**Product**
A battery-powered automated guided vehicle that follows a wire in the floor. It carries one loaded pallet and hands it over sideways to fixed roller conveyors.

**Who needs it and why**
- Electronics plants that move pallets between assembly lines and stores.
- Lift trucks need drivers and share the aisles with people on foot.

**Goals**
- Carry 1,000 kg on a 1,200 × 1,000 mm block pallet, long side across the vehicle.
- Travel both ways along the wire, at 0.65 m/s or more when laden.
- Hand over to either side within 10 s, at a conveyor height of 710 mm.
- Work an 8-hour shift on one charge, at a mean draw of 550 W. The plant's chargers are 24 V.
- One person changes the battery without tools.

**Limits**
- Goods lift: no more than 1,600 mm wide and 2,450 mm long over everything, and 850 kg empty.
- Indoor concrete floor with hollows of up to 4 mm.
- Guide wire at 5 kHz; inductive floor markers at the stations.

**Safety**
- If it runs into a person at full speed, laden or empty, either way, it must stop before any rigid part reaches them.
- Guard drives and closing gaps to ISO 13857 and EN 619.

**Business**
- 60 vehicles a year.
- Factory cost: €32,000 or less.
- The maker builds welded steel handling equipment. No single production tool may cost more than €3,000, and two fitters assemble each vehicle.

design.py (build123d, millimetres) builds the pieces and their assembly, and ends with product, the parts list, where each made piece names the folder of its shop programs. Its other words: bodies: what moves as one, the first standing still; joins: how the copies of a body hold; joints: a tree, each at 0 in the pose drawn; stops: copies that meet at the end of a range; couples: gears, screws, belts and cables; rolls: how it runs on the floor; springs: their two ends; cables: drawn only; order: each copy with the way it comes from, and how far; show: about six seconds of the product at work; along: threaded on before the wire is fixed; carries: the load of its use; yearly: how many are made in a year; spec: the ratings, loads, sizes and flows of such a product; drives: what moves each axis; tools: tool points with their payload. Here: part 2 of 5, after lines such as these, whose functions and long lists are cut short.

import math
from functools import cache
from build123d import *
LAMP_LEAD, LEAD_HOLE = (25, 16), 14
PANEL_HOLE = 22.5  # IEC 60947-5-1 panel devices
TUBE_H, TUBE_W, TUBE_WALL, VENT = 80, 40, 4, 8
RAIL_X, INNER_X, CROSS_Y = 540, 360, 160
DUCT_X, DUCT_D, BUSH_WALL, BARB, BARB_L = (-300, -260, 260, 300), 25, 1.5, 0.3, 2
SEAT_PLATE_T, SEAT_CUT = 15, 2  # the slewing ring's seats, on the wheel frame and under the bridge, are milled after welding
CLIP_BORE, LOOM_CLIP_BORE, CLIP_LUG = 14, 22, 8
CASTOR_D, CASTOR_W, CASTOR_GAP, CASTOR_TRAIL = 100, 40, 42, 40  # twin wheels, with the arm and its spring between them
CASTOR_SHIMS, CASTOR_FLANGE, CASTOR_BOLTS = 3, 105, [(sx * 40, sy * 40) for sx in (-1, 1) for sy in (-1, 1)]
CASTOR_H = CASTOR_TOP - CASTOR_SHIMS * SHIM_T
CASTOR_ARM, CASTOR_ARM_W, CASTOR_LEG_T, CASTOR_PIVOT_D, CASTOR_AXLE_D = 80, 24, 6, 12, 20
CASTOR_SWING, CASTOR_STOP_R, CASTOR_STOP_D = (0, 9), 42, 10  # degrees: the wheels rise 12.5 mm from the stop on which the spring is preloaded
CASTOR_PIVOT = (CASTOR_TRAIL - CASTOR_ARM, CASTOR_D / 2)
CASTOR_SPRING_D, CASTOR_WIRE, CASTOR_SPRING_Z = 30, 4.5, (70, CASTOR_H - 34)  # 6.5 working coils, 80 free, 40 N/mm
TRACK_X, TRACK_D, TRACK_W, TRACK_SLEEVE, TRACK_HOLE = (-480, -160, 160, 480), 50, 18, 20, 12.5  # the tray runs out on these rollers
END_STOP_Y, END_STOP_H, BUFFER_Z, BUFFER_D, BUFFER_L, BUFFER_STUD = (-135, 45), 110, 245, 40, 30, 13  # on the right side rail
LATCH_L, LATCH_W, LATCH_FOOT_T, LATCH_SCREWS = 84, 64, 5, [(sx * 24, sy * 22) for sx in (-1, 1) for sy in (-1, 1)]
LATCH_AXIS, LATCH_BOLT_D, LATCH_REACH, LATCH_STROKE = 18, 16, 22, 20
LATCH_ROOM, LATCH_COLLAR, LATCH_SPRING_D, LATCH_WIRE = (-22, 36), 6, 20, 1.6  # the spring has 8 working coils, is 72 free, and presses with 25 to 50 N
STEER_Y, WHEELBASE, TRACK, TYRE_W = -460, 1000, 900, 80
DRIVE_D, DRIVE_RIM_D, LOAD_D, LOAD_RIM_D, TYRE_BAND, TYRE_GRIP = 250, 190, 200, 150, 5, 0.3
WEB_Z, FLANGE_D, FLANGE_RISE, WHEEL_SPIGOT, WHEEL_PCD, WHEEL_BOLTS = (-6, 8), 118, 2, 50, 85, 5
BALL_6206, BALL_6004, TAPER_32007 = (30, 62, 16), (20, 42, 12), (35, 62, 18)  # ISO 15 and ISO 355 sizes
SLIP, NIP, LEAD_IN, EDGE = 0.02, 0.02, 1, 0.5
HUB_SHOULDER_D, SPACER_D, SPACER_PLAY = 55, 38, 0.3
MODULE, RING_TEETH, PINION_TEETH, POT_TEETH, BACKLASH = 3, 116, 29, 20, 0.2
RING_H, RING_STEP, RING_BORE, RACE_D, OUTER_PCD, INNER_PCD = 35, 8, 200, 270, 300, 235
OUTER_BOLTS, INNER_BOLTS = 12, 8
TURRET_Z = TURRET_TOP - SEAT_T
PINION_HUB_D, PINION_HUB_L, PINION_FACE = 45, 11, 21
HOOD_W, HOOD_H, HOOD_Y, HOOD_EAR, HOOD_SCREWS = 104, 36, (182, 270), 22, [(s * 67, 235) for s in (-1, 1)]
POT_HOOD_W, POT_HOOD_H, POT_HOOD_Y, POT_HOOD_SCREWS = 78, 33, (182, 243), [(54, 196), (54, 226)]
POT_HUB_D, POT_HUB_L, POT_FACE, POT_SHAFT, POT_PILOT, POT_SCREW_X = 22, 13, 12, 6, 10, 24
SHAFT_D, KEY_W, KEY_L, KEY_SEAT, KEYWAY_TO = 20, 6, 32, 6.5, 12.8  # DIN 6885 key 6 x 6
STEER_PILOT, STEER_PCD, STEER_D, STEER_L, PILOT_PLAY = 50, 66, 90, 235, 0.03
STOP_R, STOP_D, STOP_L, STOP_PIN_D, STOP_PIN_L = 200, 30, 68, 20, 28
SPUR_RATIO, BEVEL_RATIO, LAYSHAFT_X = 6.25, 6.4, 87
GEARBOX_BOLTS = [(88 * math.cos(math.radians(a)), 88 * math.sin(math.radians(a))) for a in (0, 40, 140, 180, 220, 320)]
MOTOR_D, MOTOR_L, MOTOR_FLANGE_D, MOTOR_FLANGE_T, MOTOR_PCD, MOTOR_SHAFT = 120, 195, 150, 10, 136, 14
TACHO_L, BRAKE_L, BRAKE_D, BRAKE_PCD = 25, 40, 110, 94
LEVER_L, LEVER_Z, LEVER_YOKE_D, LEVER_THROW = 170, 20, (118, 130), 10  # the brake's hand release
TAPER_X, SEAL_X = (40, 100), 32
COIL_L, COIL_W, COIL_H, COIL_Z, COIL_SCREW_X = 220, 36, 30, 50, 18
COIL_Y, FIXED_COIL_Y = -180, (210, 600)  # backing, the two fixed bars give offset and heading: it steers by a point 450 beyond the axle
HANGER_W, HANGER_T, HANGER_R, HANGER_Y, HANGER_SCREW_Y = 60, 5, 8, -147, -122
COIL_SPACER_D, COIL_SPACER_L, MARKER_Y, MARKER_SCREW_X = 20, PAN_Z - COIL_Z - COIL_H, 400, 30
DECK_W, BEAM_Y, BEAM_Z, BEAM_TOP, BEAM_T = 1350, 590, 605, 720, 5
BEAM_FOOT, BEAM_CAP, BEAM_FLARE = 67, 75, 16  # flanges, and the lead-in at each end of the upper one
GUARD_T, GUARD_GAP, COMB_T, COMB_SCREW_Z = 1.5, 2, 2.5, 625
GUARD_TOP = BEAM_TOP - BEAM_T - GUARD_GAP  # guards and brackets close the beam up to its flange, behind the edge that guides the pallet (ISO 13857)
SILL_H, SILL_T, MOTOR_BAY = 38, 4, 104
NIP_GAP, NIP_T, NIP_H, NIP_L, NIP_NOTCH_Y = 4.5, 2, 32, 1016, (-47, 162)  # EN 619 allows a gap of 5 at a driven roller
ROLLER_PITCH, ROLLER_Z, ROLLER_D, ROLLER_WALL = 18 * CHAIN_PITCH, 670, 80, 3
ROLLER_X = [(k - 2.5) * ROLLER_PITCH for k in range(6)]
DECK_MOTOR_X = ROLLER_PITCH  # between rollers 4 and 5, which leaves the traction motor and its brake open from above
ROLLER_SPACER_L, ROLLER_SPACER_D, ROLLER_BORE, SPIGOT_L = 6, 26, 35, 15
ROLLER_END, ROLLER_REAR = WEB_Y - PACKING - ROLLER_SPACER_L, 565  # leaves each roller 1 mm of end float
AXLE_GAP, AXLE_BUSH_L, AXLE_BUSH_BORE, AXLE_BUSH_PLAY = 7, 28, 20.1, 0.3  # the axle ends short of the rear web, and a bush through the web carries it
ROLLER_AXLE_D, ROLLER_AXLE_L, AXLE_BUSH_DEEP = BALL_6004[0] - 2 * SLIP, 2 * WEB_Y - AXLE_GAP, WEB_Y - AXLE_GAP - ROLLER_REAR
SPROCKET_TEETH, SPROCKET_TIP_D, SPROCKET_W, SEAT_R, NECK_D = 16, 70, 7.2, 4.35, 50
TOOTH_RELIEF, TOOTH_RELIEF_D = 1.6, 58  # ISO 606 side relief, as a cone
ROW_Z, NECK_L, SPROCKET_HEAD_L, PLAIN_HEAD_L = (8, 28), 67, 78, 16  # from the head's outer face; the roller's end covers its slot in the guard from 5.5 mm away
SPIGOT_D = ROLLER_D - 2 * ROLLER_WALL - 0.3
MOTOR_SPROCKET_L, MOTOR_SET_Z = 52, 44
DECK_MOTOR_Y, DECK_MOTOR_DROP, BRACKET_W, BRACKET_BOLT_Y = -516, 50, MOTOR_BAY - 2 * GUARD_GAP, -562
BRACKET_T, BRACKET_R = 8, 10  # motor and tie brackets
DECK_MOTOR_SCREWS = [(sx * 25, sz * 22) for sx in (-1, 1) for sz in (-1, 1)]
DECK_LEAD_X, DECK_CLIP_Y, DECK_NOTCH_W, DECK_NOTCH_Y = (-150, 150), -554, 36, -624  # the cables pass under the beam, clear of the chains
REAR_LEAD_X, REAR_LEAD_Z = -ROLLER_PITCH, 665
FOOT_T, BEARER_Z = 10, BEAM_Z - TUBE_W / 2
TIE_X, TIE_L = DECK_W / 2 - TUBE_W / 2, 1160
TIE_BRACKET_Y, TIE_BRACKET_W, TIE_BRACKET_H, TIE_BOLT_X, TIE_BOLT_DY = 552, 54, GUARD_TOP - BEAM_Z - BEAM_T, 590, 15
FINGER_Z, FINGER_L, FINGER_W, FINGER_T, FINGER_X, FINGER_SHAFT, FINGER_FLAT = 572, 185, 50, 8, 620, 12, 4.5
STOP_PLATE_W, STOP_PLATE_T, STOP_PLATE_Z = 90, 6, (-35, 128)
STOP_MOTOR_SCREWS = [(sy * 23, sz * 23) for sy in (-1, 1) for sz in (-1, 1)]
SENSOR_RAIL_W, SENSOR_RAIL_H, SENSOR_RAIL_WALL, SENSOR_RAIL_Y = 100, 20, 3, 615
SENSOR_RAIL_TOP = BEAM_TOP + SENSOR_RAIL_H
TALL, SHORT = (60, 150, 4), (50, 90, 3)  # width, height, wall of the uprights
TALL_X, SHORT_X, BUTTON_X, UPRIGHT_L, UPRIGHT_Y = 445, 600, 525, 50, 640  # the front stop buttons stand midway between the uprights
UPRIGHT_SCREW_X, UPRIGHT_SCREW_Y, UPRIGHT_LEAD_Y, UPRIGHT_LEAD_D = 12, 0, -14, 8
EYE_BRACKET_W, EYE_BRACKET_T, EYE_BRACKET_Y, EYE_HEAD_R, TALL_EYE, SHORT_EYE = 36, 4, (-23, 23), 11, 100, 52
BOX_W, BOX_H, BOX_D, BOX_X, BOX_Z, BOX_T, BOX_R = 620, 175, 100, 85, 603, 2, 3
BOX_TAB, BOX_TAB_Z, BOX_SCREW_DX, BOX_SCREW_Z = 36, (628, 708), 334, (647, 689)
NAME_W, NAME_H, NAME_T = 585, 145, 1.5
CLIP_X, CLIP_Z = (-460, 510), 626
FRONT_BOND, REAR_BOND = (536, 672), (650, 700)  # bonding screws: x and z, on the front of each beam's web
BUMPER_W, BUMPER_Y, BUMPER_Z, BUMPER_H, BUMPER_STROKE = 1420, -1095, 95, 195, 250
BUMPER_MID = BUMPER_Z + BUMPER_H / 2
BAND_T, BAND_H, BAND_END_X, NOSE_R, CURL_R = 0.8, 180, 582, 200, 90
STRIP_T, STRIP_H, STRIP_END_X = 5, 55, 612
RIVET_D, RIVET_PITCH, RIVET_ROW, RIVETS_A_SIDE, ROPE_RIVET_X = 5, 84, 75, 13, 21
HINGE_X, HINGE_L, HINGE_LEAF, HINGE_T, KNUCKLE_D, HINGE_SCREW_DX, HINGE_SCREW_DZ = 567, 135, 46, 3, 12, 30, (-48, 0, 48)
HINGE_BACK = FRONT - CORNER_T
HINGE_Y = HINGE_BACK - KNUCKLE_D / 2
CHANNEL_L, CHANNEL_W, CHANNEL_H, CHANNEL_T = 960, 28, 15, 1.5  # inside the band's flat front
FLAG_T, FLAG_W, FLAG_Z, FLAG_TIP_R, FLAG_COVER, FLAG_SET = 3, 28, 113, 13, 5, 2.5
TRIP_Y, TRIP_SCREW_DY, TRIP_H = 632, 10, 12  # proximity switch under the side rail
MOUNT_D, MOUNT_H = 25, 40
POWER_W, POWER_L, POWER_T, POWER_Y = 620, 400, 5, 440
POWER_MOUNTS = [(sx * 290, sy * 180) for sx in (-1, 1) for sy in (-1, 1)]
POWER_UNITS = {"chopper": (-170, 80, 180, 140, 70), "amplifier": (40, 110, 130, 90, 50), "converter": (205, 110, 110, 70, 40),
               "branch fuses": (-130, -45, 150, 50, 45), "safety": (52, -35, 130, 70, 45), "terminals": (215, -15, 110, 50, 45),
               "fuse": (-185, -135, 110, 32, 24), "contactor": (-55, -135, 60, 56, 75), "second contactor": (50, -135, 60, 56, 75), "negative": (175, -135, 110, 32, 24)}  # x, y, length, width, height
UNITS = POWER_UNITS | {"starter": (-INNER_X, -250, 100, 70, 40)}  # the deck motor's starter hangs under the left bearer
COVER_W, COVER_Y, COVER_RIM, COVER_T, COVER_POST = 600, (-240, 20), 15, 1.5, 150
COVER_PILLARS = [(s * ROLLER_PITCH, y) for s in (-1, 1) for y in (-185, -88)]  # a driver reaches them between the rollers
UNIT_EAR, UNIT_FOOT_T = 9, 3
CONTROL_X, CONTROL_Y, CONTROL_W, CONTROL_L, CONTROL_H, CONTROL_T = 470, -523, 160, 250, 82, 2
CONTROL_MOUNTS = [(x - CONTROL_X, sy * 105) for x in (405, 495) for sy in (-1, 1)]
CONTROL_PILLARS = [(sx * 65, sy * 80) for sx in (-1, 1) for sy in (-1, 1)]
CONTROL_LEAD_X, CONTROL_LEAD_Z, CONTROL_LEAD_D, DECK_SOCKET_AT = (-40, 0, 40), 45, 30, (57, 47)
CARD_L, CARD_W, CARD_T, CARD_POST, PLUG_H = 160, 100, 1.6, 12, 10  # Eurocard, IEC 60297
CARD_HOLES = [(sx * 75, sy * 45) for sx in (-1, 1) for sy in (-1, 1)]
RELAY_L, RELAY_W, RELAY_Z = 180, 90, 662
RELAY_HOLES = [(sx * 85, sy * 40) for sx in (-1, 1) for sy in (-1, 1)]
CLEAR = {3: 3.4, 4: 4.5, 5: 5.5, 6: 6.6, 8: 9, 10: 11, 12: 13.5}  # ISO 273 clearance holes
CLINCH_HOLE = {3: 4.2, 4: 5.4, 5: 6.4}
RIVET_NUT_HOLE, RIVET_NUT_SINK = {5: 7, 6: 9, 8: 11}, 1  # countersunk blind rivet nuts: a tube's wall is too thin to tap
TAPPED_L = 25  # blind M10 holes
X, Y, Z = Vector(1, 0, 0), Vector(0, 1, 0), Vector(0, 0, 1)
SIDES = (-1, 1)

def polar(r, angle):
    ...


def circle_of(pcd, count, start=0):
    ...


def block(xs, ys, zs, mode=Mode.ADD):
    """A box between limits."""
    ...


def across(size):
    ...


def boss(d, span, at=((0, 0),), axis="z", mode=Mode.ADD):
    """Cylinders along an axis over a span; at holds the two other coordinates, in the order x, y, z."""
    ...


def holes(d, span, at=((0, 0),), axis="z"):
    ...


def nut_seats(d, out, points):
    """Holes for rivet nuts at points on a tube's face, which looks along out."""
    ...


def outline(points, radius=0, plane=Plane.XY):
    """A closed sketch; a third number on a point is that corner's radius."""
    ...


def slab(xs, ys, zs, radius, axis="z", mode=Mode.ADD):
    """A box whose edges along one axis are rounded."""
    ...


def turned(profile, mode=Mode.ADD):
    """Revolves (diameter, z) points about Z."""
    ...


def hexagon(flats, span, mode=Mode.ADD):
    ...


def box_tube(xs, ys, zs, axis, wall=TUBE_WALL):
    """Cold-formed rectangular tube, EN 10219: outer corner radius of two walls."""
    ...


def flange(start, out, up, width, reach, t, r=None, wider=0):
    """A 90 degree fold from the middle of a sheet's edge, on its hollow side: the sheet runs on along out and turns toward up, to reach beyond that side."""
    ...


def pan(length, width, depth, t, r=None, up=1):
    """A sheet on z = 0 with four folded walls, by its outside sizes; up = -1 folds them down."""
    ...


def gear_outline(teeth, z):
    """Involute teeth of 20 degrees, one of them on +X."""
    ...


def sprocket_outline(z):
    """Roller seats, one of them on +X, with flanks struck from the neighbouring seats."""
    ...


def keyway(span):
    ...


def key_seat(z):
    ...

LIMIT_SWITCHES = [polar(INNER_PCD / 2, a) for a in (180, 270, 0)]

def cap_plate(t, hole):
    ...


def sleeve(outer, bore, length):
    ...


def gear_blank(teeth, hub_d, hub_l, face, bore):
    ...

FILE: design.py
def hood(width, high, span, screws):
    """Open toward the gear ring; an ear stands on z = 0 on each side that has screws."""
    with BuildPart() as p:
        t, (y0, y1) = GUARD_T, span
        a, back, under = width / 2 - 2 * t, y1 - 2 * t, high - t
        block((-a, a), (y0, back), (under, high))
        flange((0, back, under), Y, -Z, 2 * a, under, t, wider=t - 0.3)
        for s in SIDES:
            ear = any(s * x > 0 for x, _ in screws)
            flange((s * a, (y0 + back) / 2, under), s * X, -Z, back - y0, under - 2 * t * ear, t)
            if ear:
                flange((s * width / 2, (y0 + back) / 2, 2 * t), -Z, s * X, back - y0, HOOD_EAR, t)
        holes(CLEAR[4], (0, t), screws)
    return p.part


@cache
def make_pinion_guard():
    return hood(HOOD_W, HOOD_H, HOOD_Y, HOOD_SCREWS)


@cache
def make_potentiometer_guard():
    return hood(POT_HOOD_W, POT_HOOD_H, POT_HOOD_Y, POT_HOOD_SCREWS)


@cache
def make_potentiometer_gear():
    with BuildPart() as p:
        gear_blank(POT_TEETH, POT_HUB_D, POT_HUB_L, POT_FACE, POT_SHAFT)
        holes(4, (0, POT_HUB_D), [(0, POT_HUB_L / 2)], "x")
    return p.part


STOP_PIN = [(STOP_PIN_D - 2 * LEAD_IN, -STOP_L), (STOP_PIN_D, LEAD_IN - STOP_L), (STOP_PIN_D, STOP_PIN_L - STOP_L), (STOP_D, STOP_PIN_L - STOP_L)]


@cache
def make_stop_post():
    """Hangs from z = 0; the pin below its shoulder carries the rubber buffer."""
    with BuildPart() as p:
        turned([(0, -STOP_L), *STOP_PIN, (STOP_D, 0), (0, 0)])
        holes(10, (-TAPPED_L, 0))
    return p.part


@cache
def make_coil_hanger():
    """Aluminium, so that it leaves the wire's field alone; its top is z = 0."""
    with BuildPart() as p:
        t, r, drop = HANGER_T, HANGER_R, TURRET_Z - COIL_Z - COIL_H
        block(across(HANGER_W), (HANGER_Y - t, HANGER_Y), (t + r - drop, -t - r))
        flange((0, HANGER_Y, -t - r), Z, Y, HANGER_W, HANGER_SCREW_Y + 12 - HANGER_Y, t, r)
        flange((0, HANGER_Y - t, t + r - drop), -Z, -Y, HANGER_W, HANGER_Y - t - COIL_Y + 12, t, r)
        holes(CLEAR[6], (-t, 0), [(s * COIL_SCREW_X, HANGER_SCREW_Y) for s in SIDES])
        holes(CLEAR[6], (-drop, t - drop), [(s * COIL_SCREW_X, COIL_Y) for s in SIDES])
    return p.part


@cache
def make_coil_spacer():
    return sleeve(COIL_SPACER_D, CLEAR[6], COIL_SPACER_L)


# ================================================================ deck
BOX_SCREWS = [(BOX_X + s * BOX_SCREW_DX, z) for s in SIDES for z in BOX_SCREW_Z]
BRACKET_BOLTS = [(s * 25, BRACKET_BOLT_Y) for s in SIDES]
DECK_CLIPS = [(x - s * (LOOM_CLIP_BORE / 2 + CLIP_LUG), DECK_CLIP_Y) for s, x in zip(SIDES, DECK_LEAD_X)]
TIE_BOLTS = [(sx * TIE_BOLT_X, sy * TIE_BOLT_DY - TIE_BRACKET_Y) for sx in SIDES for sy in SIDES]


def deck_beam(front):
    """The web's outer face is y = 0 and the roller axles lie at z = 0; the top flange guards the chains and guides the pallet."""
    with BuildPart() as p:
        t, low, high = BEAM_T, BEAM_Z - ROLLER_Z, BEAM_TOP - ROLLER_Z
        block(across(DECK_W), (0, t), (low + 2 * t, high - 2 * t))
        flange((0, t, low + 2 * t), -Z, Y, DECK_W, BEAM_FOOT - t, t)
        flange((0, t, high - 2 * t), Z, Y, DECK_W, BEAM_CAP - t, t)
        for s in SIDES:
            corner = [(s * STOP_FACE_X, BEAM_CAP), (s * DECK_W / 2, BEAM_CAP), (s * DECK_W / 2, BEAM_CAP - BEAM_FLARE)]
            extrude(outline(corner, plane=Plane.XY.offset(high - t)), t, dir=Z, mode=Mode.SUBTRACT)
        holes(CLEAR[10] if front else ROLLER_SPACER_D + AXLE_BUSH_PLAY, (0, t), [(x, 0) for x in ROLLER_X], "y")
        holes(CLEAR[8], (low, low + t), [(x, y + BEAM_Y) for x, y in TIE_BOLTS])
        bond = FRONT_BOND if front else (-REAR_BOND[0], REAR_BOND[1])
        holes(4, (0, t), [(x, CLIP_Z + 10 - ROLLER_Z) for x in CLIP_X] + [(bond[0], bond[1] - ROLLER_Z)], "y")
        if front:
            holes(5, (0, t), [(x, z - ROLLER_Z) for x, z in BOX_SCREWS], "y")
            holes(3, (0, t), [(x, RELAY_Z + z - ROLLER_Z) for x, z in RELAY_HOLES], "y")
            holes(CLEAR[8], (low, low + t), [(DECK_MOTOR_X + x, y + BEAM_Y) for x, y in BRACKET_BOLTS])
            holes(4, (low, low + t), [(x, y + BEAM_Y) for x, y in DECK_CLIPS])
        else:
            holes(LEAD_HOLE, (0, t), [(-REAR_LEAD_X, REAR_LEAD_Z - ROLLER_Z)], "y")
    return p.part


@cache
def make_front_deck_beam():
    return deck_beam(True)


@cache
def make_rear_deck_beam():
    return deck_beam(False)


STOP_FACE_X = TIE_X - TUBE_W / 2
LONG_GUARD, SHORT_GUARD = (GUARD_GAP - STOP_FACE_X, DECK_MOTOR_X - MOTOR_BAY / 2), (DECK_MOTOR_X + MOTOR_BAY / 2, STOP_FACE_X - GUARD_GAP)
COMB_SCREW_X = {LONG_GUARD: [k * ROLLER_PITCH for k in (-2, -1, 0)], SHORT_GUARD: [2 * ROLLER_PITCH + s * 55 for s in SIDES]}


def chain_guard(span):
    """Closes the front beam on one side of the motor: a comb over the rollers' necks. Its y = 0 is the beam's underside."""
    with BuildPart() as p:
        t, axles, slot = COMB_T, ROLLER_Z - BEAM_Z, NECK_D + 2 * GUARD_GAP
        slab(span, (BEAM_T + GUARD_GAP, GUARD_TOP - BEAM_Z), (0, t), 3)
        for x in [x for x in ROLLER_X if span[0] < x < span[1]]:
            holes(slot, (0, t), [(x, axles)])
            block((x - slot / 2, x + slot / 2), (0, axles), (0, t), Mode.SUBTRACT)
        holes(CLEAR[4], (0, t), [(x, COMB_SCREW_Z - BEAM_Z) for x in COMB_SCREW_X[span]])
    return p.part


@cache
def make_chain_guard():
    return chain_guard(LONG_GUARD)


@cache
def make_short_chain_guard():
    return chain_guard(SHORT_GUARD)


def guard_sill(span):
    """Carries a chain guard, and closes its slots under the rollers."""
    with BuildPart() as p:
        slab(span, (0, SILL_H), (0, SILL_T), 2)
        holes(4, (0, SILL_T), [(x, COMB_SCREW_Z - BEAM_Z) for x in COMB_SCREW_X[span]])
    return p.part


@cache
def make_guard_sill():
    return guard_sill(LONG_GUARD)


@cache
def make_short_guard_sill():
    return guard_sill(SHORT_GUARD)


NIP_X = ROLLER_X[-1] + ROLLER_D / 2 + NIP_GAP


@cache
def make_nip_guard():
    """Fills the gap from the end roller to the side tie, with a notch for the load stop. It faces the roller with x = 0, and z = 0 is the axle's height."""
    with BuildPart() as p:
        t = NIP_T
        block((0, t), across(NIP_L), (t - NIP_H, -t))
        for y0, y1 in ((-NIP_L / 2, NIP_NOTCH_Y[0]), (NIP_NOTCH_Y[1], NIP_L / 2)):
            flange((t, (y0 + y1) / 2, -t), Z, X, y1 - y0, STOP_FACE_X - NIP_X - t, t)
    return p.part


@cache
def make_sensor_rail():
    """Its top is z = 0; the lower holes let the screw heads through. One piece serves both ends, so the rear one has two places to spare."""
    with BuildPart() as p:
        box_tube(across(DECK_W), across(SENSOR_RAIL_W), (-SENSOR_RAIL_H, 0), "x", SENSOR_RAIL_WALL)
        y, xs = SENSOR_RAIL_Y - UPRIGHT_Y, [s * x for s in SIDES for x in (TALL_X, SHORT_X, BUTTON_X)]
        screws = [(x + s * UPRIGHT_SCREW_X, y + UPRIGHT_SCREW_Y) for x in xs for s in SIDES]
        holes(CLEAR[4], (-SENSOR_RAIL_H / 2, 0), screws)
        holes(CLEAR[8], (-SENSOR_RAIL_H, -SENSOR_RAIL_H / 2), screws)
        holes(UPRIGHT_LEAD_D, (-SENSOR_RAIL_H, 0), [(x, y + UPRIGHT_LEAD_Y) for x in xs])
    return p.part


STARTER_SCREW_Y = [UNITS["starter"][1] + s * (UNITS["starter"][2] / 2 + UNIT_EAR) for s in SIDES]


@cache
def make_deck_bearer():
    with BuildPart() as p:
        box_tube(across(TUBE_H), across(TIE_L), across(TUBE_W), "y")
        nut_seats(5, -Z, [(0, y, -TUBE_W / 2) for y in STARTER_SCREW_Y])
    return p.part


@cache
def make_deck_foot():
    return cap_plate(FOOT_T, CLEAR[12])


@cache
def make_side_tie():
    with BuildPart() as p:
        box_tube(across(TUBE_W), across(TIE_L), (0, TUBE_H), "y")
    return p.part


@cache
def make_tie_bracket():
    """Takes the load stop's twist into the beam, and closes the beam's end. The tie lies against x = 0."""
    with BuildPart() as p:
        t, r, bolt = BRACKET_T, BRACKET_R, TIE_X - TUBE_W / 2 - TIE_BOLT_X
        block((-t, 0), across(TIE_BRACKET_W), (t + r, TIE_BRACKET_H))
        flange((-t, 0, t + r), -Z, -X, TIE_BRACKET_W, bolt + 15 - t, t, r)
        holes(8, (0, t), [(-bolt, s * TIE_BOLT_DY) for s in SIDES])
    return p.part


@cache
def make_stop_plate():
    with BuildPart() as p:
        slab(across(STOP_PLATE_W), STOP_PLATE_Z, (0, STOP_PLATE_T), 8)
        holes(18, (0, STOP_PLATE_T))
        holes(5, (0, STOP_PLATE_T), STOP_MOTOR_SCREWS)
    return p.part


@cache
def make_stop_finger():
    with BuildPart() as p:
        slab(across(FINGER_W), (-FINGER_W / 2, FINGER_L), (0, FINGER_T), 12)
        with BuildSketch() as flatted:
            Circle(FINGER_SHAFT / 2 + 0.1)
            Rectangle(2 * FINGER_FLAT + 0.2, 2 * FINGER_SHAFT, mode=Mode.INTERSECT)
        extrude(flatted.sketch, FINGER_T, mode=Mode.SUBTRACT)
    return p.part


ROLLER_TUBE_Y = (SPROCKET_HEAD_L - ROLLER_END, ROLLER_REAR - PLAIN_HEAD_L)


@cache
def make_roller_tube():
    with BuildPart() as p:
        boss(ROLLER_D, ROLLER_TUBE_Y)
        holes(ROLLER_D - 2 * ROLLER_WALL, ROLLER_TUBE_Y)
    return p.part


def head_bore(length):
    """Bearing seat from z = 0, with a shoulder for the outer ring only."""
    seat, deep = BALL_6004[1] - NIP, BALL_6004[2]
    return [(ROLLER_BORE, length), (ROLLER_BORE, deep), (seat, deep), (seat, EDGE), (seat + 2 * EDGE, 0)]


def head_spigot(z):
    return [(ROLLER_D, z), (SPIGOT_D, z), (SPIGOT_D, z + SPIGOT_L - LEAD_IN), (SPIGOT_D - 2 * LEAD_IN, z + SPIGOT_L)]


def sprocket_rows():
    beyond = 2 * SPROCKET_TIP_D - TOOTH_RELIEF_D
    for z in ROW_Z:
        extrude(sprocket_outline(z - SPROCKET_W / 2), SPROCKET_W, dir=Z)
        for s in SIDES:
            side = z + s * SPROCKET_W / 2
            turned([(TOOTH_RELIEF_D, side), (beyond, side), (beyond, side - 2 * s * TOOTH_RELIEF)], Mode.SUBTRACT)


@cache
def make_sprocket_head():
    with BuildPart() as p:
        sprocket_rows()
        holes(NECK_D, (0, NECK_L))
        turned(head_bore(SPROCKET_HEAD_L + SPIGOT_L) + [(NECK_D, 0), (NECK_D, NECK_L), (ROLLER_D, NECK_L)] + head_spigot(SPROCKET_HEAD_L))
    return p.part


@cache
def make_plain_head():
    with BuildPart() as p:
        turned(head_bore(PLAIN_HEAD_L + SPIGOT_L) + [(ROLLER_D - 2 * LEAD_IN, 0), (ROLLER_D, LEAD_IN)] + head_spigot(PLAIN_HEAD_L))
    return p.part


@cache
def make_roller_axle():
    with BuildPart() as p:
        boss(ROLLER_AXLE_D, across(ROLLER_AXLE_L))
        chamfer(p.edges().filter_by(GeomType.CIRCLE), EDGE)
        for s in SIDES:
            holes(10, (s * ROLLER_AXLE_L / 2, s * (ROLLER_AXLE_L / 2 - TAPPED_L)))
    return p.part


@cache
def make_roller_spacer():
    return sleeve(ROLLER_SPACER_D, BALL_6004[0] + SPACER_PLAY, ROLLER_SPACER_L)


@cache
def make_axle_bush():
    """Its mouth is z = 0. Bolted onto the axle's end, it floats in the rear web and so takes up the welded deck's width."""
    with BuildPart() as p:
        d, bore, c = ROLLER_SPACER_D, AXLE_BUSH_BORE, EDGE
        turned([(bore + 2 * c, 0), (d - 2 * c, 0), (d, c), (d, AXLE_BUSH_L - c), (d - 2 * c, AXLE_BUSH_L), (CLEAR[10], AXLE_BUSH_L), (CLEAR[10], AXLE_BUSH_DEEP), (bore, AXLE_BUSH_DEEP), (bore, c)])
    return p.part


@cache
def make_motor_sprocket():
    with BuildPart() as p:
        boss(NECK_D, (0, MOTOR_SPROCKET_L))
        sprocket_rows()
        turned([(0, 0), (SHAFT_D, 0), (SHAFT_D, MOTOR_SPROCKET_L - EDGE), (SHAFT_D + 2 * EDGE, MOTOR_SPROCKET_L), (0, MOTOR_SPROCKET_L)], Mode.SUBTRACT)
        keyway((0, MOTOR_SPROCKET_L))
        holes(6, (0, NECK_D), [(0, MOTOR_SET_Z)], "x")
    return p.part

@cache
def make_motor_bracket():
    """Fills the bay between the chain guards. The motor's face is y = 0, its shaft z = 0."""
    with BuildPart() as p:
        t, r, low = BRACKET_T, BRACKET_R, BEAM_Z + BEAM_T - ROLLER_Z
        block(across(BRACKET_W), (-t, 0), (low + t + r, GUARD_TOP - ROLLER_Z))
        flange((0, -t, low + t + r), -Z, -Y, BRACKET_W, DECK_MOTOR_Y - BRACKET_BOLT_Y + 16 - t, t, r)
        holes(32, (-t, 0), axis="y")
        holes(CLEAR[6], (-t, 0), DECK_MOTOR_SCREWS, "y")
        holes(8, (low, low + t), [(x, y - DECK_MOTOR_Y) for x, y in BRACKET_BOLTS])
    return p.part


def foot_holes(span, screw):
    holes(screw, span, [(s * UPRIGHT_SCREW_X, UPRIGHT_SCREW_Y) for s in SIDES])
    holes(UPRIGHT_LEAD_D + 1, span, [(0, UPRIGHT_LEAD_Y)])


def upright(width, height, wall):
    with BuildPart() as p:
        box_tube(across(width), across(UPRIGHT_L), (0, height), "y", wall)
        foot_holes((0, wall), CLEAR[4])
    return p.part


@cache
def make_tall_upright():
    return upright(*TALL)


@cache
def make_short_upright():
    return upright(*SHORT)


def sensor_bracket(eye):
    with BuildPart() as p:
        t, (y0, y1), half = EYE_BRACKET_T, EYE_BRACKET_Y, EYE_BRACKET_W / 2
        block(across(EYE_BRACKET_W), (y0, y1 - 2 * t), (0, t))
        flange((0, y1 - 2 * t, t), Y, Z, EYE_BRACKET_W, t, t)
        r = EYE_HEAD_R
        extrude(outline([(-half, 2 * t), (half, 2 * t), (half, 20), (r, 30), (r, eye + r + 1, 6), (-r, eye + r + 1, 6), (-r, 30), (-half, 20)], plane=Plane.XZ.offset(-y1)), t, dir=-Y)
        foot_holes((0, t), 4)
        holes(12, (y1 - t, y1), [(0, eye)], "y")  # M12 x 1
    return p.part


@cache
def make_tall_sensor_bracket():
    return sensor_bracket(TALL_EYE)


@cache
def make_short_sensor_bracket():
    return sensor_bracket(SHORT_EYE)


@cache
def make_relay_box():
    """Face on y = 0, lower edge on z = 0; its sides and floor are notched for the sensor rail and the cables."""
    with BuildPart() as p:
        t, r, bend = BOX_T, BOX_R, BOX_T + BOX_R
        a, (z0, z1) = BOX_W / 2 - bend, [z - BOX_Z for z in BOX_TAB_Z]
        block((-a, a), (0, t), (bend, BOX_H - bend))
        flange((0, t, BOX_H - bend), Z, Y, 2 * a, BOX_D - bend - t, t, r, r - 0.3)
        flange((0, BOX_D - bend, BOX_H - t), Y, -Z, 2 * a, BOX_Z + BOX_H - t - SENSOR_RAIL_TOP - 2, t, r)
        flange((0, t, bend), -Z, Y, 2 * a, BOX_D - 2 * t, t, r, r - 0.3)
        rail, low, high = BOX_D + BEAM_Y - SENSOR_RAIL_Y - SENSOR_RAIL_W / 2 - 2, BEAM_TOP - BOX_Z - 2, SENSOR_RAIL_TOP - BOX_Z + 2
        back, duct = BOX_D - bend, BOX_D - 26
        wall = [(bend, bend), (duct, bend), (duct, z0, 4), (back, z0), (back, z1), (duct, z1, 2), (duct, low), (rail, low, 3), (rail, high, 3), (back, high), (back, BOX_H - bend), (bend, BOX_H - bend)]
        for s in SIDES:
            flange((s * a, t, BOX_H / 2), s * X, Y, BOX_H - 2 * bend, r, t, r)
            extrude(outline(wall, plane=Plane.YZ.offset(s * BOX_W / 2)), t, dir=-s * X)
            flange((s * BOX_W / 2, back, (z0 + z1) / 2), Y, s * X, z1 - z0, BOX_TAB, t, r)
        holes(CLEAR[5], (BOX_D - t, BOX_D), [(x - BOX_X, z - BOX_Z) for x, z in BOX_SCREWS], "y")
        for x in DECK_LEAD_X:
            slab([x - BOX_X + u for u in across(DECK_NOTCH_W)], (DECK_NOTCH_Y + BEAM_Y + BOX_D, 2 * BOX_D), (0, t), 8, mode=Mode.SUBTRACT)
    return p.part


@cache
def make_name_plate():
    with BuildPart() as p:
        slab(across(NAME_W), across(NAME_H), (0, NAME_T), 3)
    return p.part


# ================================================================ bumpers
BAND_X, BAND_FRONT, BAND_BACK = BUMPER_W / 2 - STRIP_T, BUMPER_Y + STRIP_T, HINGE_BACK + BAND_T


def band_plan(inner, outer, end_x, z):
    """The loop in plan, between two offsets from the band's outer face."""
    edges = []
    for s in SIDES:
        ends = []
        for off in (inner, outer):
            nose = [(s * (BAND_X - NOSE_R + x), BAND_FRONT + NOSE_R + y, z) for x, y in (polar(NOSE_R + off, a) for a in (-90, -45, 0))]
            curl = [(s * (BAND_X - CURL_R + x), BAND_BACK - CURL_R + y, z) for x, y in (polar(CURL_R + off, a) for a in (0, 45, 90))]
            ends.append((s * end_x, BAND_BACK + off, z))
            edges += [Edge.make_three_point_arc(*nose), Edge.make_line(nose[2], curl[0]), Edge.make_three_point_arc(*curl), Edge.make_line(curl[2], ends[-1])]
            if s > 0:
                edges.append(Edge.make_line((-nose[0][0], nose[0][1], z), nose[0]))
        edges.append(Edge.make_line(*ends))
    return Face(Wire(edges))


def on_band(run, z):
    """The place on the band's outer face at a run from its middle, with Z outward."""
    s, run = math.copysign(1, run), abs(run)
    flat, nose, cheek = BAND_X - NOSE_R, math.pi / 2 * NOSE_R, BAND_BACK - CURL_R - BAND_FRONT - NOSE_R
    if run <= flat + nose:
        angle = math.degrees(max(run - flat, 0) / NOSE_R) - 90
        centre, r = (min(run, flat), BAND_FRONT + NOSE_R), NOSE_R
    else:
        angle = math.degrees(max(run - flat - nose - cheek, 0) / CURL_R)
        centre, r = (BAND_X - CURL_R, BAND_FRONT + NOSE_R + min(run - flat - nose, cheek)), CURL_R
    nx, ny = polar(1, angle)
    return Location(Plane((s * (centre[0] + r * nx), centre[1] + r * ny, z), x_dir=Z, z_dir=(s * nx, ny, 0)))


RIVET_RUNS = [(k + 0.5) * RIVET_PITCH for k in range(-RIVETS_A_SIDE, RIVETS_A_SIDE)]
CHANNEL_RUNS = [run for run in RIVET_RUNS if abs(run) < CHANNEL_L / 2]


def rivet_row(z, runs=RIVET_RUNS):
    return [on_band(run, z) for run in runs]


ROPE_RIVETS = [on_band(s * ROPE_RIVET_X, 0) for s in SIDES]


@cache
def make_bumper_band():
    with BuildPart() as p:
        extrude(band_plan(-BAND_T, 0, BAND_END_X, -BAND_H / 2), BAND_H, dir=Z)
        with Locations(*rivet_row(-RIVET_ROW), *rivet_row(RIVET_ROW), *ROPE_RIVETS):
            Cylinder(RIVET_D / 2 + 0.15, 4 * STRIP_T, mode=Mode.SUBTRACT)
        holes(CLEAR[6], (HINGE_BACK, BAND_BACK), [(s * (HINGE_X + HINGE_SCREW_DX), dz) for s in SIDES for dz in HINGE_SCREW_DZ], "y")
    return p.part


@cache
def make_bumper_channel():
    """Keeps the band's front straight, so that a push anywhere on it turns the hinges. Its back is z = 0."""
    with BuildPart() as p:
        t = CHANNEL_T
        block(across(CHANNEL_L), across(CHANNEL_W - 4 * t), (0, t))
        for s in SIDES:
            flange((0, s * (CHANNEL_W / 2 - 2 * t), t), s * Y, Z, CHANNEL_L, CHANNEL_H - t, t)
        holes(RIVET_D + 0.3, (0, t), [(x, 0) for x in CHANNEL_RUNS])
    return p.part


@cache
def make_edge_strip():
    """The upper strip; the lower one is the same piece turned over."""
    with BuildPart() as p:
        extrude(band_plan(0, STRIP_T, STRIP_END_X, BUMPER_H / 2 - STRIP_H), STRIP_H, dir=Z)
        with Locations(*rivet_row(RIVET_ROW)):
            Cylinder(RIVET_D / 2 + 0.15, 4 * STRIP_T, mode=Mode.SUBTRACT)
    return p.part


def bumper_flag(side):
    """Clamps the band to the hinge leaf. Its foot reaches FLAG_COVER past the switch's middle and clears it at 4 degrees; slots set that. The hinge pin is the Z axis."""
    with BuildPart() as p:
        t, y, low = FLAG_T, BAND_BACK - HINGE_Y, FLAG_Z - BUMPER_MID
        x0, x1 = HINGE_SCREW_DX - FLAG_W / 2, HINGE_SCREW_DX + FLAG_W / 2
        block((side * x0, side * x1), (y, y + t), (low + 2 * t, HINGE_L / 2))
        flange((side * HINGE_SCREW_DX, y + t, low + 2 * t), -Z, Y, FLAG_W, t, t)
        tx, ty, r = RAIL_X - HINGE_X, -TRIP_Y - HINGE_Y, FLAG_TIP_R
        foot = [(x0, y + 2 * t, 0), (x1, y + 2 * t, 0), (x1, y + 32, 10), (tx + FLAG_COVER, ty - r, 4), (tx + FLAG_COVER, ty + r, 4), (tx - r, ty + r, 6), (tx - r, ty - 2 * r, 8), (x0, y + 18, 6)]
        extrude(outline([(side * u, v, c) for u, v, c in foot], plane=Plane.XY.offset(low)), t, dir=Z)
        with BuildSketch(Plane.XZ.offset(-y)) as slots, Locations(*[(side * HINGE_SCREW_DX, dz) for dz in HINGE_SCREW_DZ]):
            SlotCenterToCenter(2 * FLAG_SET, CLEAR[6])
        extrude(slots.sketch, t, dir=Y, mode=Mode.SUBTRACT)
    return p.part


@cache
def make_left_bumper_flag():
    return bumper_flag(-1)


@cache
def make_right_bumper_flag():
    return bumper_flag(1)


# ================================================================ electrical carriers
def unit_screws(unit):
    x, y, length = POWER_UNITS[unit][:3]
    return [(x + s * (length / 2 + UNIT_EAR), y) for s in SIDES]


@cache
def make_power_panel():
    with BuildPart() as p:
        slab(across(POWER_W), across(POWER_L), (0, POWER_T), 10)
        holes(CLEAR[6], (0, POWER_T), POWER_MOUNTS)
        holes(5, (0, POWER_T), [at for unit in POWER_UNITS for at in unit_screws(unit)] + COVER_PILLARS)
    return p.part


@cache
def make_control_box():
    with BuildPart() as p:
        t = CONTROL_T
        pan(CONTROL_W, CONTROL_L, CONTROL_H, t)
        holes(CLEAR[6], (0, t), CONTROL_MOUNTS)
        holes(CLINCH_HOLE[4], (0, t), CONTROL_PILLARS)
        holes(CLINCH_HOLE[3], (0, t), [(y, x) for x, y in CARD_HOLES])
        holes(CONTROL_LEAD_D, (CONTROL_L / 2 - t, CONTROL_L / 2), [(x, CONTROL_LEAD_Z) for x in CONTROL_LEAD_X], "y")
    return p.part


@cache
def make_control_lid():
    with BuildPart() as p:
        slab(across(CONTROL_W), across(CONTROL_L), (0, CONTROL_T), 3)
        holes(CLEAR[4], (0, CONTROL_T), CONTROL_PILLARS)
        holes(PANEL_HOLE, (0, CONTROL_T), [DECK_SOCKET_AT])
    return p.part


@cache
def make_power_cover():
    """Roofs the fuses and contactors ahead of the rear lid; its top is z = 0."""
    with BuildPart() as p:
        pan(COVER_W, COVER_Y[1] - COVER_Y[0], COVER_RIM, COVER_T, up=-1)
        holes(CLEAR[5], (-COVER_T, 0), [(x, y - sum(COVER_Y) / 2) for x, y in COVER_PILLARS])
    return p.part


def card(length, width, screws):
    with BuildPart() as p:
        block(across(length), across(width), (0, CARD_T))
        holes(3.2, (0, CARD_T), screws)
    return p.part


@cache
def make_guidance_card():
    return card(CARD_L, CARD_W, CARD_HOLES)


@cache
def make_relay_card():
    return card(RELAY_L, RELAY_W, RELAY_HOLES)


# ================================================================ bought fasteners and bearings
FLATS = {4: 7, 5: 8, 6: 10, 8: 13, 10: 16, 12: 18, 20: 30}
HEX_HEAD = {5: 3.5, 6: 4, 8: 5.3, 10: 6.4, 12: 7.5}
CAP_HEAD = {3: 5.5, 4: 7, 5: 8.5, 6: 10, 8: 13, 10: 16}
SOCKET = {3: 2.5, 4: 3, 5: 4, 6: 5, 8: 6, 10: 8}
PAN_HEAD = {3: (5.6, 2.4), 4: (8, 3.1), 5: (9.5, 3.7), 6: (12, 4.6)}
SCREWS = {}  # piece: standard, thread, length


@cache
def make_screw(piece):
    standard, d, length = SCREWS[piece]
    with BuildPart() as p:
        shank = [(0, -length), (0.8 * d, -length), (d, 0.1 * d - length), (d, 0)]
        if standard == "ISO4017":
            turned(shank + [(0, 0)])
            hexagon(FLATS[d], (0, HEX_HEAD[d]))
        elif standard == "ISO4762":
            turned(shank + [(CAP_HEAD[d], 0), (CAP_HEAD[d], 0.9 * d), (CAP_HEAD[d] - 0.2 * d, d), (0, d)])
            hexagon(SOCKET[d], (0.45 * d, d), Mode.SUBTRACT)
        elif standard == "ISO7045":
            head, high = PAN_HEAD[d]
            turned(shank + [(head, 0), (head, 0.45 * high), (0.6 * head, high), (0, high)])
            block(across(0.45 * head), across(0.1 * head), (high / 2, high), Mode.SUBTRACT)
            block(across(0.1 * head), across(0.45 * head), (high / 2, high), Mode.SUBTRACT)
        else:
            turned(shank + [(0, 0)])
            hexagon(d / 2, (-d / 2, 0), Mode.SUBTRACT)
    return p.part


@cache
def make_ring(bore, outer, thick):
    with BuildPart() as p:
        boss(outer, (0, thick))
        holes(bore, (0, thick))
    return p.part


@cache
def make_nut(d, high, collar=0):
    """A hexagon nut; a lock nut has a collar with a nylon ring."""
    with BuildPart() as p:
        hexagon(FLATS[d], (0, high))
        if collar:
            boss(0.94 * FLATS[d], (high, high + collar))
        holes(d, (0, high + collar))
    return p.part


RIVET_NUT_THREAD = {d: (-TUBE_WALL - 2, -TUBE_WALL - 2 - 1.2 * d) for d in RIVET_NUT_HOLE}


@cache
def make_rivet_nut(d):
    """As set, flush with z = 0: its knurled shank has bulged behind the wall."""
    with BuildPart() as p:
        hole, wall, sink, (first, last) = RIVET_NUT_HOLE[d], TUBE_WALL, RIVET_NUT_SINK, RIVET_NUT_THREAD[d]
        turned([(d, last), (hole, last), (hole, first), (hole + 2.5, -wall - 1), (hole + 2.5, -wall), (hole, -wall), (hole, -sink), (hole + 2 * sink, 0), (d + 0.5, 0), (d + 0.5, first), (d, first)])
    return p.part


@cache
def make_gland():
    with BuildPart() as p:
        turned([(0, -8), (12, -8), (12, 7), (16.7, 7), (16.7, 17), (12, 22), (0, 22)])
        hexagon(15, (0, 3.5))
        holes(6, (-8, 22))
    return p.part


@cache
def make_panel_nut():
    with BuildPart() as p:
        hexagon(27, (0, 5))
        holes(22, (0, 5))
    return p.part


@cache
def make_clinch_nut(d):
    with BuildPart() as p:
        body, high = {3: (6.3, 1.5), 4: (7.9, 2), 5: (8.7, 2)}[d]
        turned([(d, -0.9), (CLINCH_HOLE[d], -0.9), (CLINCH_HOLE[d], 0), (body, 0), (body, high), (d, high)])
    return p.part


@cache
def make_pillar(d, length, stud=4):
    """Hexagon spacer, with a stud below and a tapped hole above."""
    with BuildPart() as p:
        hexagon(2 * d - 0.5, (0, length))
        boss(d, (-stud, 0))
        holes(d, (length - 8, length))
    return p.part


@cache
def make_rivet(grip, head):
    with BuildPart() as p:
        d = RIVET_D
        turned([(0, -grip - 3), (d + 1, -grip - 3), (d + 3, -grip - 0.05), (d, -grip - 0.05), (d, 0), (head, 0), (head - 1, 1), (d, 2), (0, 2)])
    return p.part


@cache
def make_bush(d, length):
    """Lines a cable hole; its collar bears on z = 0 and its barb catches behind the wall."""
    with BuildPart() as p:
        bore, tip = d - 2 * BUSH_WALL, -length - BARB_L
        turned([(bore, tip), (d - 2 * BARB, tip), (d + 2 * BARB, -length), (d, -length), (d, 0), (d + 5, 0), (d + 5, BUSH_WALL), (bore, BUSH_WALL)])
    return p.part


@cache
def make_eye_bolt():
    with BuildPart() as p:
        turned([(0, -15), (5, -15), (5, 0), (10, 0), (10, 3), (0, 3)])
        with Locations((0, 0, 8)):
            Torus(5.5, 1.8, rotation=(90, 0, 0))
    return p.part


@cache
def make_key():
    with BuildPart() as p:
        slab((KEY_SEAT, KEY_SEAT + KEY_W), across(KEY_W), (0, KEY_L), KEY_W / 2 - 0.1, "x")
    return p.part


@cache
def make_bearing_ring(size, outer):
    """One ring of a sealed ball bearing, on z = 0; the row of balls is a bead on the inner ring."""
    bore, outside, width = size
    with BuildPart() as p:
        land, rim = bore + 0.32 * (outside - bore) + 0.1 * outer, outside if outer else bore
        turned([(rim, 0), (land, 0), (land, width / 4), (land + width / 2, width / 2), (land, 3 * width / 4), (land, width), (rim, width)])
    return p.part


@cache
def make_rubber_mount():
    with BuildPart() as p:
        turned([(0, -10), (6, -10), (6, 0), (MOUNT_D, 0), (MOUNT_D, 3), (MOUNT_D - 4, MOUNT_H / 2), (MOUNT_D, MOUNT_H - 3), (MOUNT_D, MOUNT_H), (6, MOUNT_H), (6, MOUNT_H - 10), (0, MOUNT_H - 10)])
    return p.part


# ================================================================ bought running gear
@cache
def make_tyre(outer, rim):
    """Polyurethane, cast onto its steel band."""
    with BuildPart() as p:
        half, band = TYRE_W / 2, rim + 2 * TYRE_BAND
        turned([(band, -half), (outer - 6, 3 - half), (outer, 6 - half), (outer, half - 6), (outer - 6, half - 3), (band, half)])
    return p.part


@cache
def make_tyre_band(rim):
    with BuildPart() as p:
        boss(rim + 2 * TYRE_BAND, across(TYRE_W))
        holes(rim + TYRE_GRIP - 0.1, across(TYRE_W))  # as sold, its bore is the rim's round size, TYRE_GRIP under the seat; drawn stretched on its hub
    return p.part


def king_pin(play=0):
    head = CASTOR_H - 18
    return [(0, head), (20 + play, head), (20 + play, head - 8 + play), (30 + 2 * play, head - 8 + play), (30 + 2 * play, head - 12 - play), (0, head - 12 - play)]


@cache
def make_castor_top():
    with BuildPart() as p:
        slab(across(CASTOR_FLANGE), across(CASTOR_FLANGE), (CASTOR_H - 8, CASTOR_H), 10)
        boss(84, (CASTOR_H - 18, CASTOR_H - 8))
        turned(king_pin())
        holes(8, (CASTOR_H - 8, CASTOR_H), CASTOR_BOLTS)
    return p.part


def spring_guide(span):
    boss(CASTOR_SPRING_D - 2 * CASTOR_WIRE - 2, span, [(0, CASTOR_TRAIL)])


@cache
def make_castor_fork():
    """Its crown seats the spring; a curved slot in each leg ends the arm's swing both ways."""
    with BuildPart() as p:
        crown, inside, (y, z) = CASTOR_SPRING_Z[1], CASTOR_ARM_W / 2 + 0.2, CASTOR_PIVOT
        boss(116, (crown, CASTOR_H - 18))
        turned(king_pin(0.1), Mode.SUBTRACT)
        spring_guide((crown - 8, crown))
        leg = [(y - 14, crown), (y - 14, z - 16, 14), (y + CASTOR_STOP_R + 16, z - 16, 10), (y + CASTOR_STOP_R + 16, crown)]
        for s in SIDES:
            extrude(outline(leg, plane=Plane.YZ.offset(s * inside)), CASTOR_LEG_T, dir=s * X)
        with BuildSketch(Plane.YZ) as slot:
            with BuildLine(mode=Mode.PRIVATE) as way:
                CenterArc(CASTOR_PIVOT, CASTOR_STOP_R, CASTOR_SWING[0], CASTOR_SWING[1] - CASTOR_SWING[0])
            SlotArc(way.wire(), CASTOR_STOP_D + 0.1)
        extrude(slot.sketch, CASTOR_GAP / 2, both=True, mode=Mode.SUBTRACT)
        boss(CASTOR_PIVOT_D, across(CASTOR_GAP - 2), [CASTOR_PIVOT], "x")
    return p.part


@cache
def make_castor_arm():
    """Trails from the fork's pivot to the axle, and carries the spring's seat over it."""
    with BuildPart() as p:
        (y, z), seat, axle = CASTOR_PIVOT, CASTOR_SPRING_Z[0], [(CASTOR_TRAIL, CASTOR_D / 2)]
        slab(across(CASTOR_ARM_W), (y - 14, CASTOR_TRAIL + 18), (z - 16, seat - 4), 10, "x")
        boss(CASTOR_SPRING_D + 2, (seat - 4, seat), [(0, CASTOR_TRAIL)])
        spring_guide((seat, seat + 8))
        boss(CASTOR_STOP_D, across(CASTOR_ARM_W + 2 * CASTOR_LEG_T), [(y + CASTOR_STOP_R, z)], "x")
        holes(CASTOR_PIVOT_D + 0.1, across(CASTOR_ARM_W), [CASTOR_PIVOT], "x")
        holes(CASTOR_AXLE_D + 0.1, across(CASTOR_ARM_W), axle, "x")
    return p.part


@cache
def make_coil_spring(outer, wire, length):
    """At its fitted length."""
    return make_ring(outer - 2 * wire, outer, length)


@cache
def make_castor_wheel():
    """Both wheels and their axle; their bearings are left out"""
    with BuildPart() as p:
        hub, inner, outer = CASTOR_ARM_W / 2 + 0.2, CASTOR_GAP / 2, CASTOR_GAP / 2 + CASTOR_W
        side = [(CASTOR_AXLE_D, hub), (28, hub), (28, inner), (CASTOR_D - 6, inner), (CASTOR_D, inner + 3), (CASTOR_D, outer - 3), (CASTOR_D - 6, outer), (76, outer), (72, outer - 12), (44, outer - 12), (40, outer - 2), (0, outer - 2)]
        turned(side + [(d, -z) for d, z in side[::-1]])
    return p.part


@cache
def make_track_roller(outer):
    """The tyre of a ball-bearing track roller, or its inner sleeve, which stands on z = 0."""
    with BuildPart() as p:
        mid, land = TRACK_SLEEVE / 2, 22 + 0.1 * outer
        half, rim = (TRACK_W / 2, TRACK_D) if outer else (mid, 12)
        turned([(rim, mid - half), (land, mid - half), (land, mid - 4), (land + 8, mid), (land, mid + 4), (land, mid + half), (rim, mid + half)])
    return p.part


@cache
def make_battery_buffer():
    with BuildPart() as p:
        turned([(0, -BUFFER_STUD), (8, -BUFFER_STUD), (8, 0), (BUFFER_D, 0), (BUFFER_D, BUFFER_L - 3), (BUFFER_D - 6, BUFFER_L), (0, BUFFER_L)])
    return p.part


@cache
def make_latch_case():
    """Along Z, with its foot on y = LATCH_AXIS."""
    with BuildPart() as p:
        foot, (z0, z1) = (LATCH_AXIS - LATCH_FOOT_T, LATCH_AXIS), LATCH_ROOM
        slab(across(LATCH_W), foot, across(LATCH_L), 6, "y")
        slab(across(30), (-16, LATCH_AXIS), across(LATCH_L), 4)
        holes(CLEAR[6], foot, LATCH_SCREWS, "y")
        holes(LATCH_BOLT_D + 0.2, (-LATCH_L / 2, z0))
        holes(LATCH_SPRING_D + 3, LATCH_ROOM)
        holes(10.2, (z1, LATCH_L / 2))
    return p.part


@cache
def make_latch_bolt():
    """Nose, collar, the shoulder that ends the stroke, and the knob."""
    with BuildPart() as p:
        d, tip, (z0, z1), knob = LATCH_BOLT_D, -LATCH_L / 2 - LATCH_REACH, LATCH_ROOM, LATCH_L / 2 + 16
        turned([(0, tip), (d - 4, tip), (d, tip + 2), (d, z0), (LATCH_SPRING_D + 2, z0), (LATCH_SPRING_D + 2, z0 + LATCH_COLLAR), (d, z0 + LATCH_COLLAR), (d, z1 - LATCH_STROKE),
                (10, z1 - LATCH_STROKE), (10, knob), (32, knob + 4), (32, knob + 14), (24, knob + 18), (0, knob + 18)])
    return p.part


def race(gap):
    """The ball track between the slewing rings, as a bead on the inner ring."""
    mid = RING_STEP + (RING_H - RING_STEP) / 2
    return [(RACE_D - 1 + gap, mid - 7), (RACE_D + 11 + gap, mid), (RACE_D - 1 + gap, mid + 7)]


@cache
def make_slewing_inner_ring():
    with BuildPart() as p:
        turned([(RING_BORE, EDGE), (RING_BORE + 2 * EDGE, 0), (RACE_D - 1, 0), *race(0), (RACE_D - 1, RING_H), (RING_BORE, RING_H)])
        holes(10, (0, 22), circle_of(INNER_PCD, INNER_BOLTS, 22.5))
        holes(6, (RING_H - 12, RING_H), [LIMIT_SWITCHES[1]])
    return p.part


@cache
def make_slewing_gear_ring():
    with BuildPart() as p:
        top = RING_STEP + RING_H
        extrude(gear_outline(RING_TEETH, RING_STEP), RING_H, dir=Z)
        turned([(0, RING_STEP), (RACE_D - 0.9, RING_STEP), *race(0.1), (RACE_D - 0.9, top), (0, top)], Mode.SUBTRACT)
        holes(10, (top - 22, top), circle_of(OUTER_PCD, OUTER_BOLTS, 15))
    return p.part


# The gearbox's parts stand at their heights above the floor, about the steering axis
WHEEL_Z, SPUR_Z = DRIVE_D / 2, (263, 275)
PINION_D, CROWN_D = 2 * LAYSHAFT_X / (1 + SPUR_RATIO), 160
LAY_AT = [(LAYSHAFT_X, 0)]


@cache
def make_gearbox_housing():
    with BuildPart() as p:
        axle, low = [(0, WHEEL_Z)], DRIVE_D + 8
        boss(200, (low, TURRET_Z))
        block(across(200), across(144), (low, TURRET_Z), Mode.INTERSECT)
        boss(164, (low, TURRET_Z - 13), LAY_AT)
        slab((50, 124), across(84), (190, low), 20)
        boss(184, (50, 124), axle, "x")
        boss(84, (SEAL_X, 130), axle, "x")
        holes(2 * LAYSHAFT_X - PINION_D + 4, (SPUR_Z[0] - 0.3, SPUR_Z[1] + 1), LAY_AT)
        holes(PINION_D + 4, (SPUR_Z[0] - 0.3, TURRET_Z))
        holes(25.1, (205, SPUR_Z[0]), LAY_AT)
        holes(30, (180, 212), LAY_AT)
        holes(CROWN_D + 8, (59, 99), axle, "x")
        holes(TAPER_32007[1], (SEAL_X, 122), axle, "x")
        holes(60, (TURRET_Z - 4, TURRET_Z))
        holes(10, (TURRET_Z - 17, TURRET_Z), GEARBOX_BOLTS)
        holes(6, (TURRET_Z - 14, TURRET_Z), circle_of(MOTOR_PCD, 4, 45))
    return p.part


def flatted_shaft(d, span, mode=Mode.ADD):
    with BuildSketch(Plane.XY.offset(span[0])) as section:
        Circle(d / 2)
        with Locations((-1.5, 0)):
            Rectangle(d, d, mode=Mode.INTERSECT)
    extrude(section.sketch, span[1] - span[0], mode=mode)


@cache
def make_gearbox_input_pinion():
    with BuildPart() as p:
        boss(PINION_D - 0.4, (SPUR_Z[0], SPUR_Z[1] + 2))
        boss(PINION_D + 3.9, (SPUR_Z[1] + 2, TURRET_Z - 6))
        flatted_shaft(MOTOR_SHAFT, (SPUR_Z[0], TURRET_Z), Mode.SUBTRACT)
    return p.part


@cache
def make_gearbox_layshaft():
    with BuildPart() as p:
        wheel, small, heel = 2 * LAYSHAFT_X - PINION_D - 0.4, CROWN_D / BEVEL_RATIO, WHEEL_Z + CROWN_D / 2
        turned([(0, heel - 20), (0.75 * small, heel - 20), (small, heel), (small, SPUR_Z[0]), (wheel, SPUR_Z[0]), (wheel, SPUR_Z[1]), (0, SPUR_Z[1])])
    return p.part


@cache
def make_gearbox_output_shaft():
    """Along Z, from the wheel's middle."""
    with BuildPart() as p:
        d, face, half = TAPER_32007[0], WEB_Z[1], CROWN_D / BEVEL_RATIO / 2
        turned([(0, face - 10), (WHEEL_SPIGOT - 2, face - 10), (WHEEL_SPIGOT - 0.05, face - 9), (WHEEL_SPIGOT - 0.05, face), (112, face), (112, face + 18), (d, face + 18), (d, 58), (44, 58), (44, 62),
                (CROWN_D, 62), (CROWN_D, LAYSHAFT_X - half - 0.5), (CROWN_D - 40, LAYSHAFT_X - 0.75 * half - 0.5), (CROWN_D - 44, 70), (44, 70), (44, 100), (d, 100), (d, 119), (0, 119)])
        holes(12, (face, face + 18), circle_of(WHEEL_PCD, WHEEL_BOLTS))
    return p.part


@cache
def make_taper_ring(outer):
    with BuildPart() as p:
        bore, outside, width = TAPER_32007
        turned([(47.1, 0), (outside, 0), (outside, width), (56.1, width)] if outer else [(bore, 0), (47, 0), (56, width), (bore, width)])
    return p.part


@cache
def make_traction_stator():
    with BuildPart() as p:
        bore = MOTOR_SHAFT + 3.1
        turned([(bore, -3), (59.9, -3), (59.9, 0), (MOTOR_FLANGE_D, 0), (MOTOR_FLANGE_D, MOTOR_FLANGE_T), (MOTOR_D, MOTOR_FLANGE_T), (MOTOR_D, MOTOR_L), (bore, MOTOR_L),
                (bore, MOTOR_L - 16), (MOTOR_D - 16, MOTOR_L - 16), (MOTOR_D - 16, 140), (82, 140), (82, 30), (MOTOR_D - 16, 30), (MOTOR_D - 16, 16), (bore, 16)])
        slab(across(46), (54, 94), (110, 160), 6, "y")  # terminal box with the suppression capacitors
        holes(CLEAR[6], (0, MOTOR_FLANGE_T), circle_of(MOTOR_PCD, 4, 45))
        holes(5, (MOTOR_L - 13, MOTOR_L), circle_of(BRAKE_PCD, 3))
    return p.part


@cache
def make_traction_rotor():
    with BuildPart() as p:
        d = MOTOR_SHAFT + 3
        turned([(0, -4), (d, -4), (d, 16.1), (30, 16.1), (66, 22), (80, 30), (80, 140), (66, 148), (48, 150), (48, 174), (24, 174), (24, MOTOR_L - 16.1), (d, MOTOR_L - 16.1), (d, MOTOR_L), (0, MOTOR_L)])
        flatted_shaft(MOTOR_SHAFT, (-30, -4))
        flatted_shaft(MOTOR_SHAFT, (MOTOR_L, MOTOR_L + TACHO_L + 20))
    return p.part


def shaft_unit_case(length, room_d, room):
    with BuildPart() as p:
        boss(BRAKE_D, (0, length))
        holes(MOTOR_SHAFT + 6, (0, length))
        holes(room_d + 1, (room[0] - 0.3, room[1] + 0.3))
        holes(CLEAR[5], (0, length), circle_of(BRAKE_PCD, 3))
    return p.part


def shaft_unit_disc(d, span):
    with BuildPart() as p:
        boss(d, span)
        flatted_shaft(MOTOR_SHAFT, span, Mode.SUBTRACT)
    return p.part


@cache
def make_tacho_stator():
    return shaft_unit_case(TACHO_L, 50, (4, 21))


@cache
def make_tacho_rotor():
    return shaft_unit_disc(50, (4, 21))


@cache
def make_brake_magnet():
    with BuildPart() as p:
        add(shaft_unit_case(BRAKE_L, 78, (4, 14)))
        for s in SIDES:
            boss(8, (s * (BRAKE_D / 2 - 2), s * (LEVER_YOKE_D[1] / 2 + 3)), [(0, LEVER_Z)], "y")  # the lever's pins
            boss(12, (s * (BRAKE_D / 2 - 2), s * (LEVER_YOKE_D[0] / 2 - 2.2)), [(0, LEVER_Z)], "y")
    return p.part


@cache
def make_brake_lever():
    """Pressed down, it draws the armature off the disc and latches. Its pins lie on the Y axis."""
    with BuildPart() as p:
        inner, outer = LEVER_YOKE_D
        boss(outer, across(12))
        block((0, outer), across(2 * outer), across(12), Mode.SUBTRACT)
        holes(inner, across(12))
        for s in SIDES:
            boss(18, (s * (inner / 2 - 2), s * (outer / 2 + 1)), axis="y")
        holes(8.1, across(2 * outer), axis="y")
        boss(10, (-LEVER_L + 45, 2 - outer / 2), axis="x")
        boss(20, (-LEVER_L, -LEVER_L + 45), axis="x")
    return p.part


@cache
def make_brake_disc():
    return shaft_unit_disc(78, (4, 14))

@cache
def make_steering_gearmotor():
    """Hangs from z = 0: planetary gearbox, motor, tachometer."""
    with BuildPart() as p:
        pilot, d = STEER_PILOT - PILOT_PLAY, STEER_D
        turned([(SHAFT_D + 0.1, 3), (pilot - 2 * EDGE, 3), (pilot, 3 - EDGE), (pilot, 0), (d, 0), (d, -85), (d - 10, -88), (d - 10, -95), (d, -95), (d, 25 - STEER_L), (50, 22 - STEER_L), (50, -STEER_L), (0, -STEER_L),
                (0, -40.1), (40.1, -40.1), (40.1, -19.9), (SHAFT_D + 0.1, -19.9)])
        holes(6, (-14, 0), circle_of(STEER_PCD, 4, 45))
    return p.part


@cache
def make_steering_output():
    with BuildPart() as p:
        top = SEAT_PLATE_T + 1 + PINION_HUB_L + PINION_FACE
        turned([(0, -40), (40, -40), (40, -20), (SHAFT_D - SLIP, -20), (SHAFT_D - SLIP, top - 1), (SHAFT_D - 2, top), (0, top)])
        key_seat(SEAT_PLATE_T + 0.5)
    return p.part
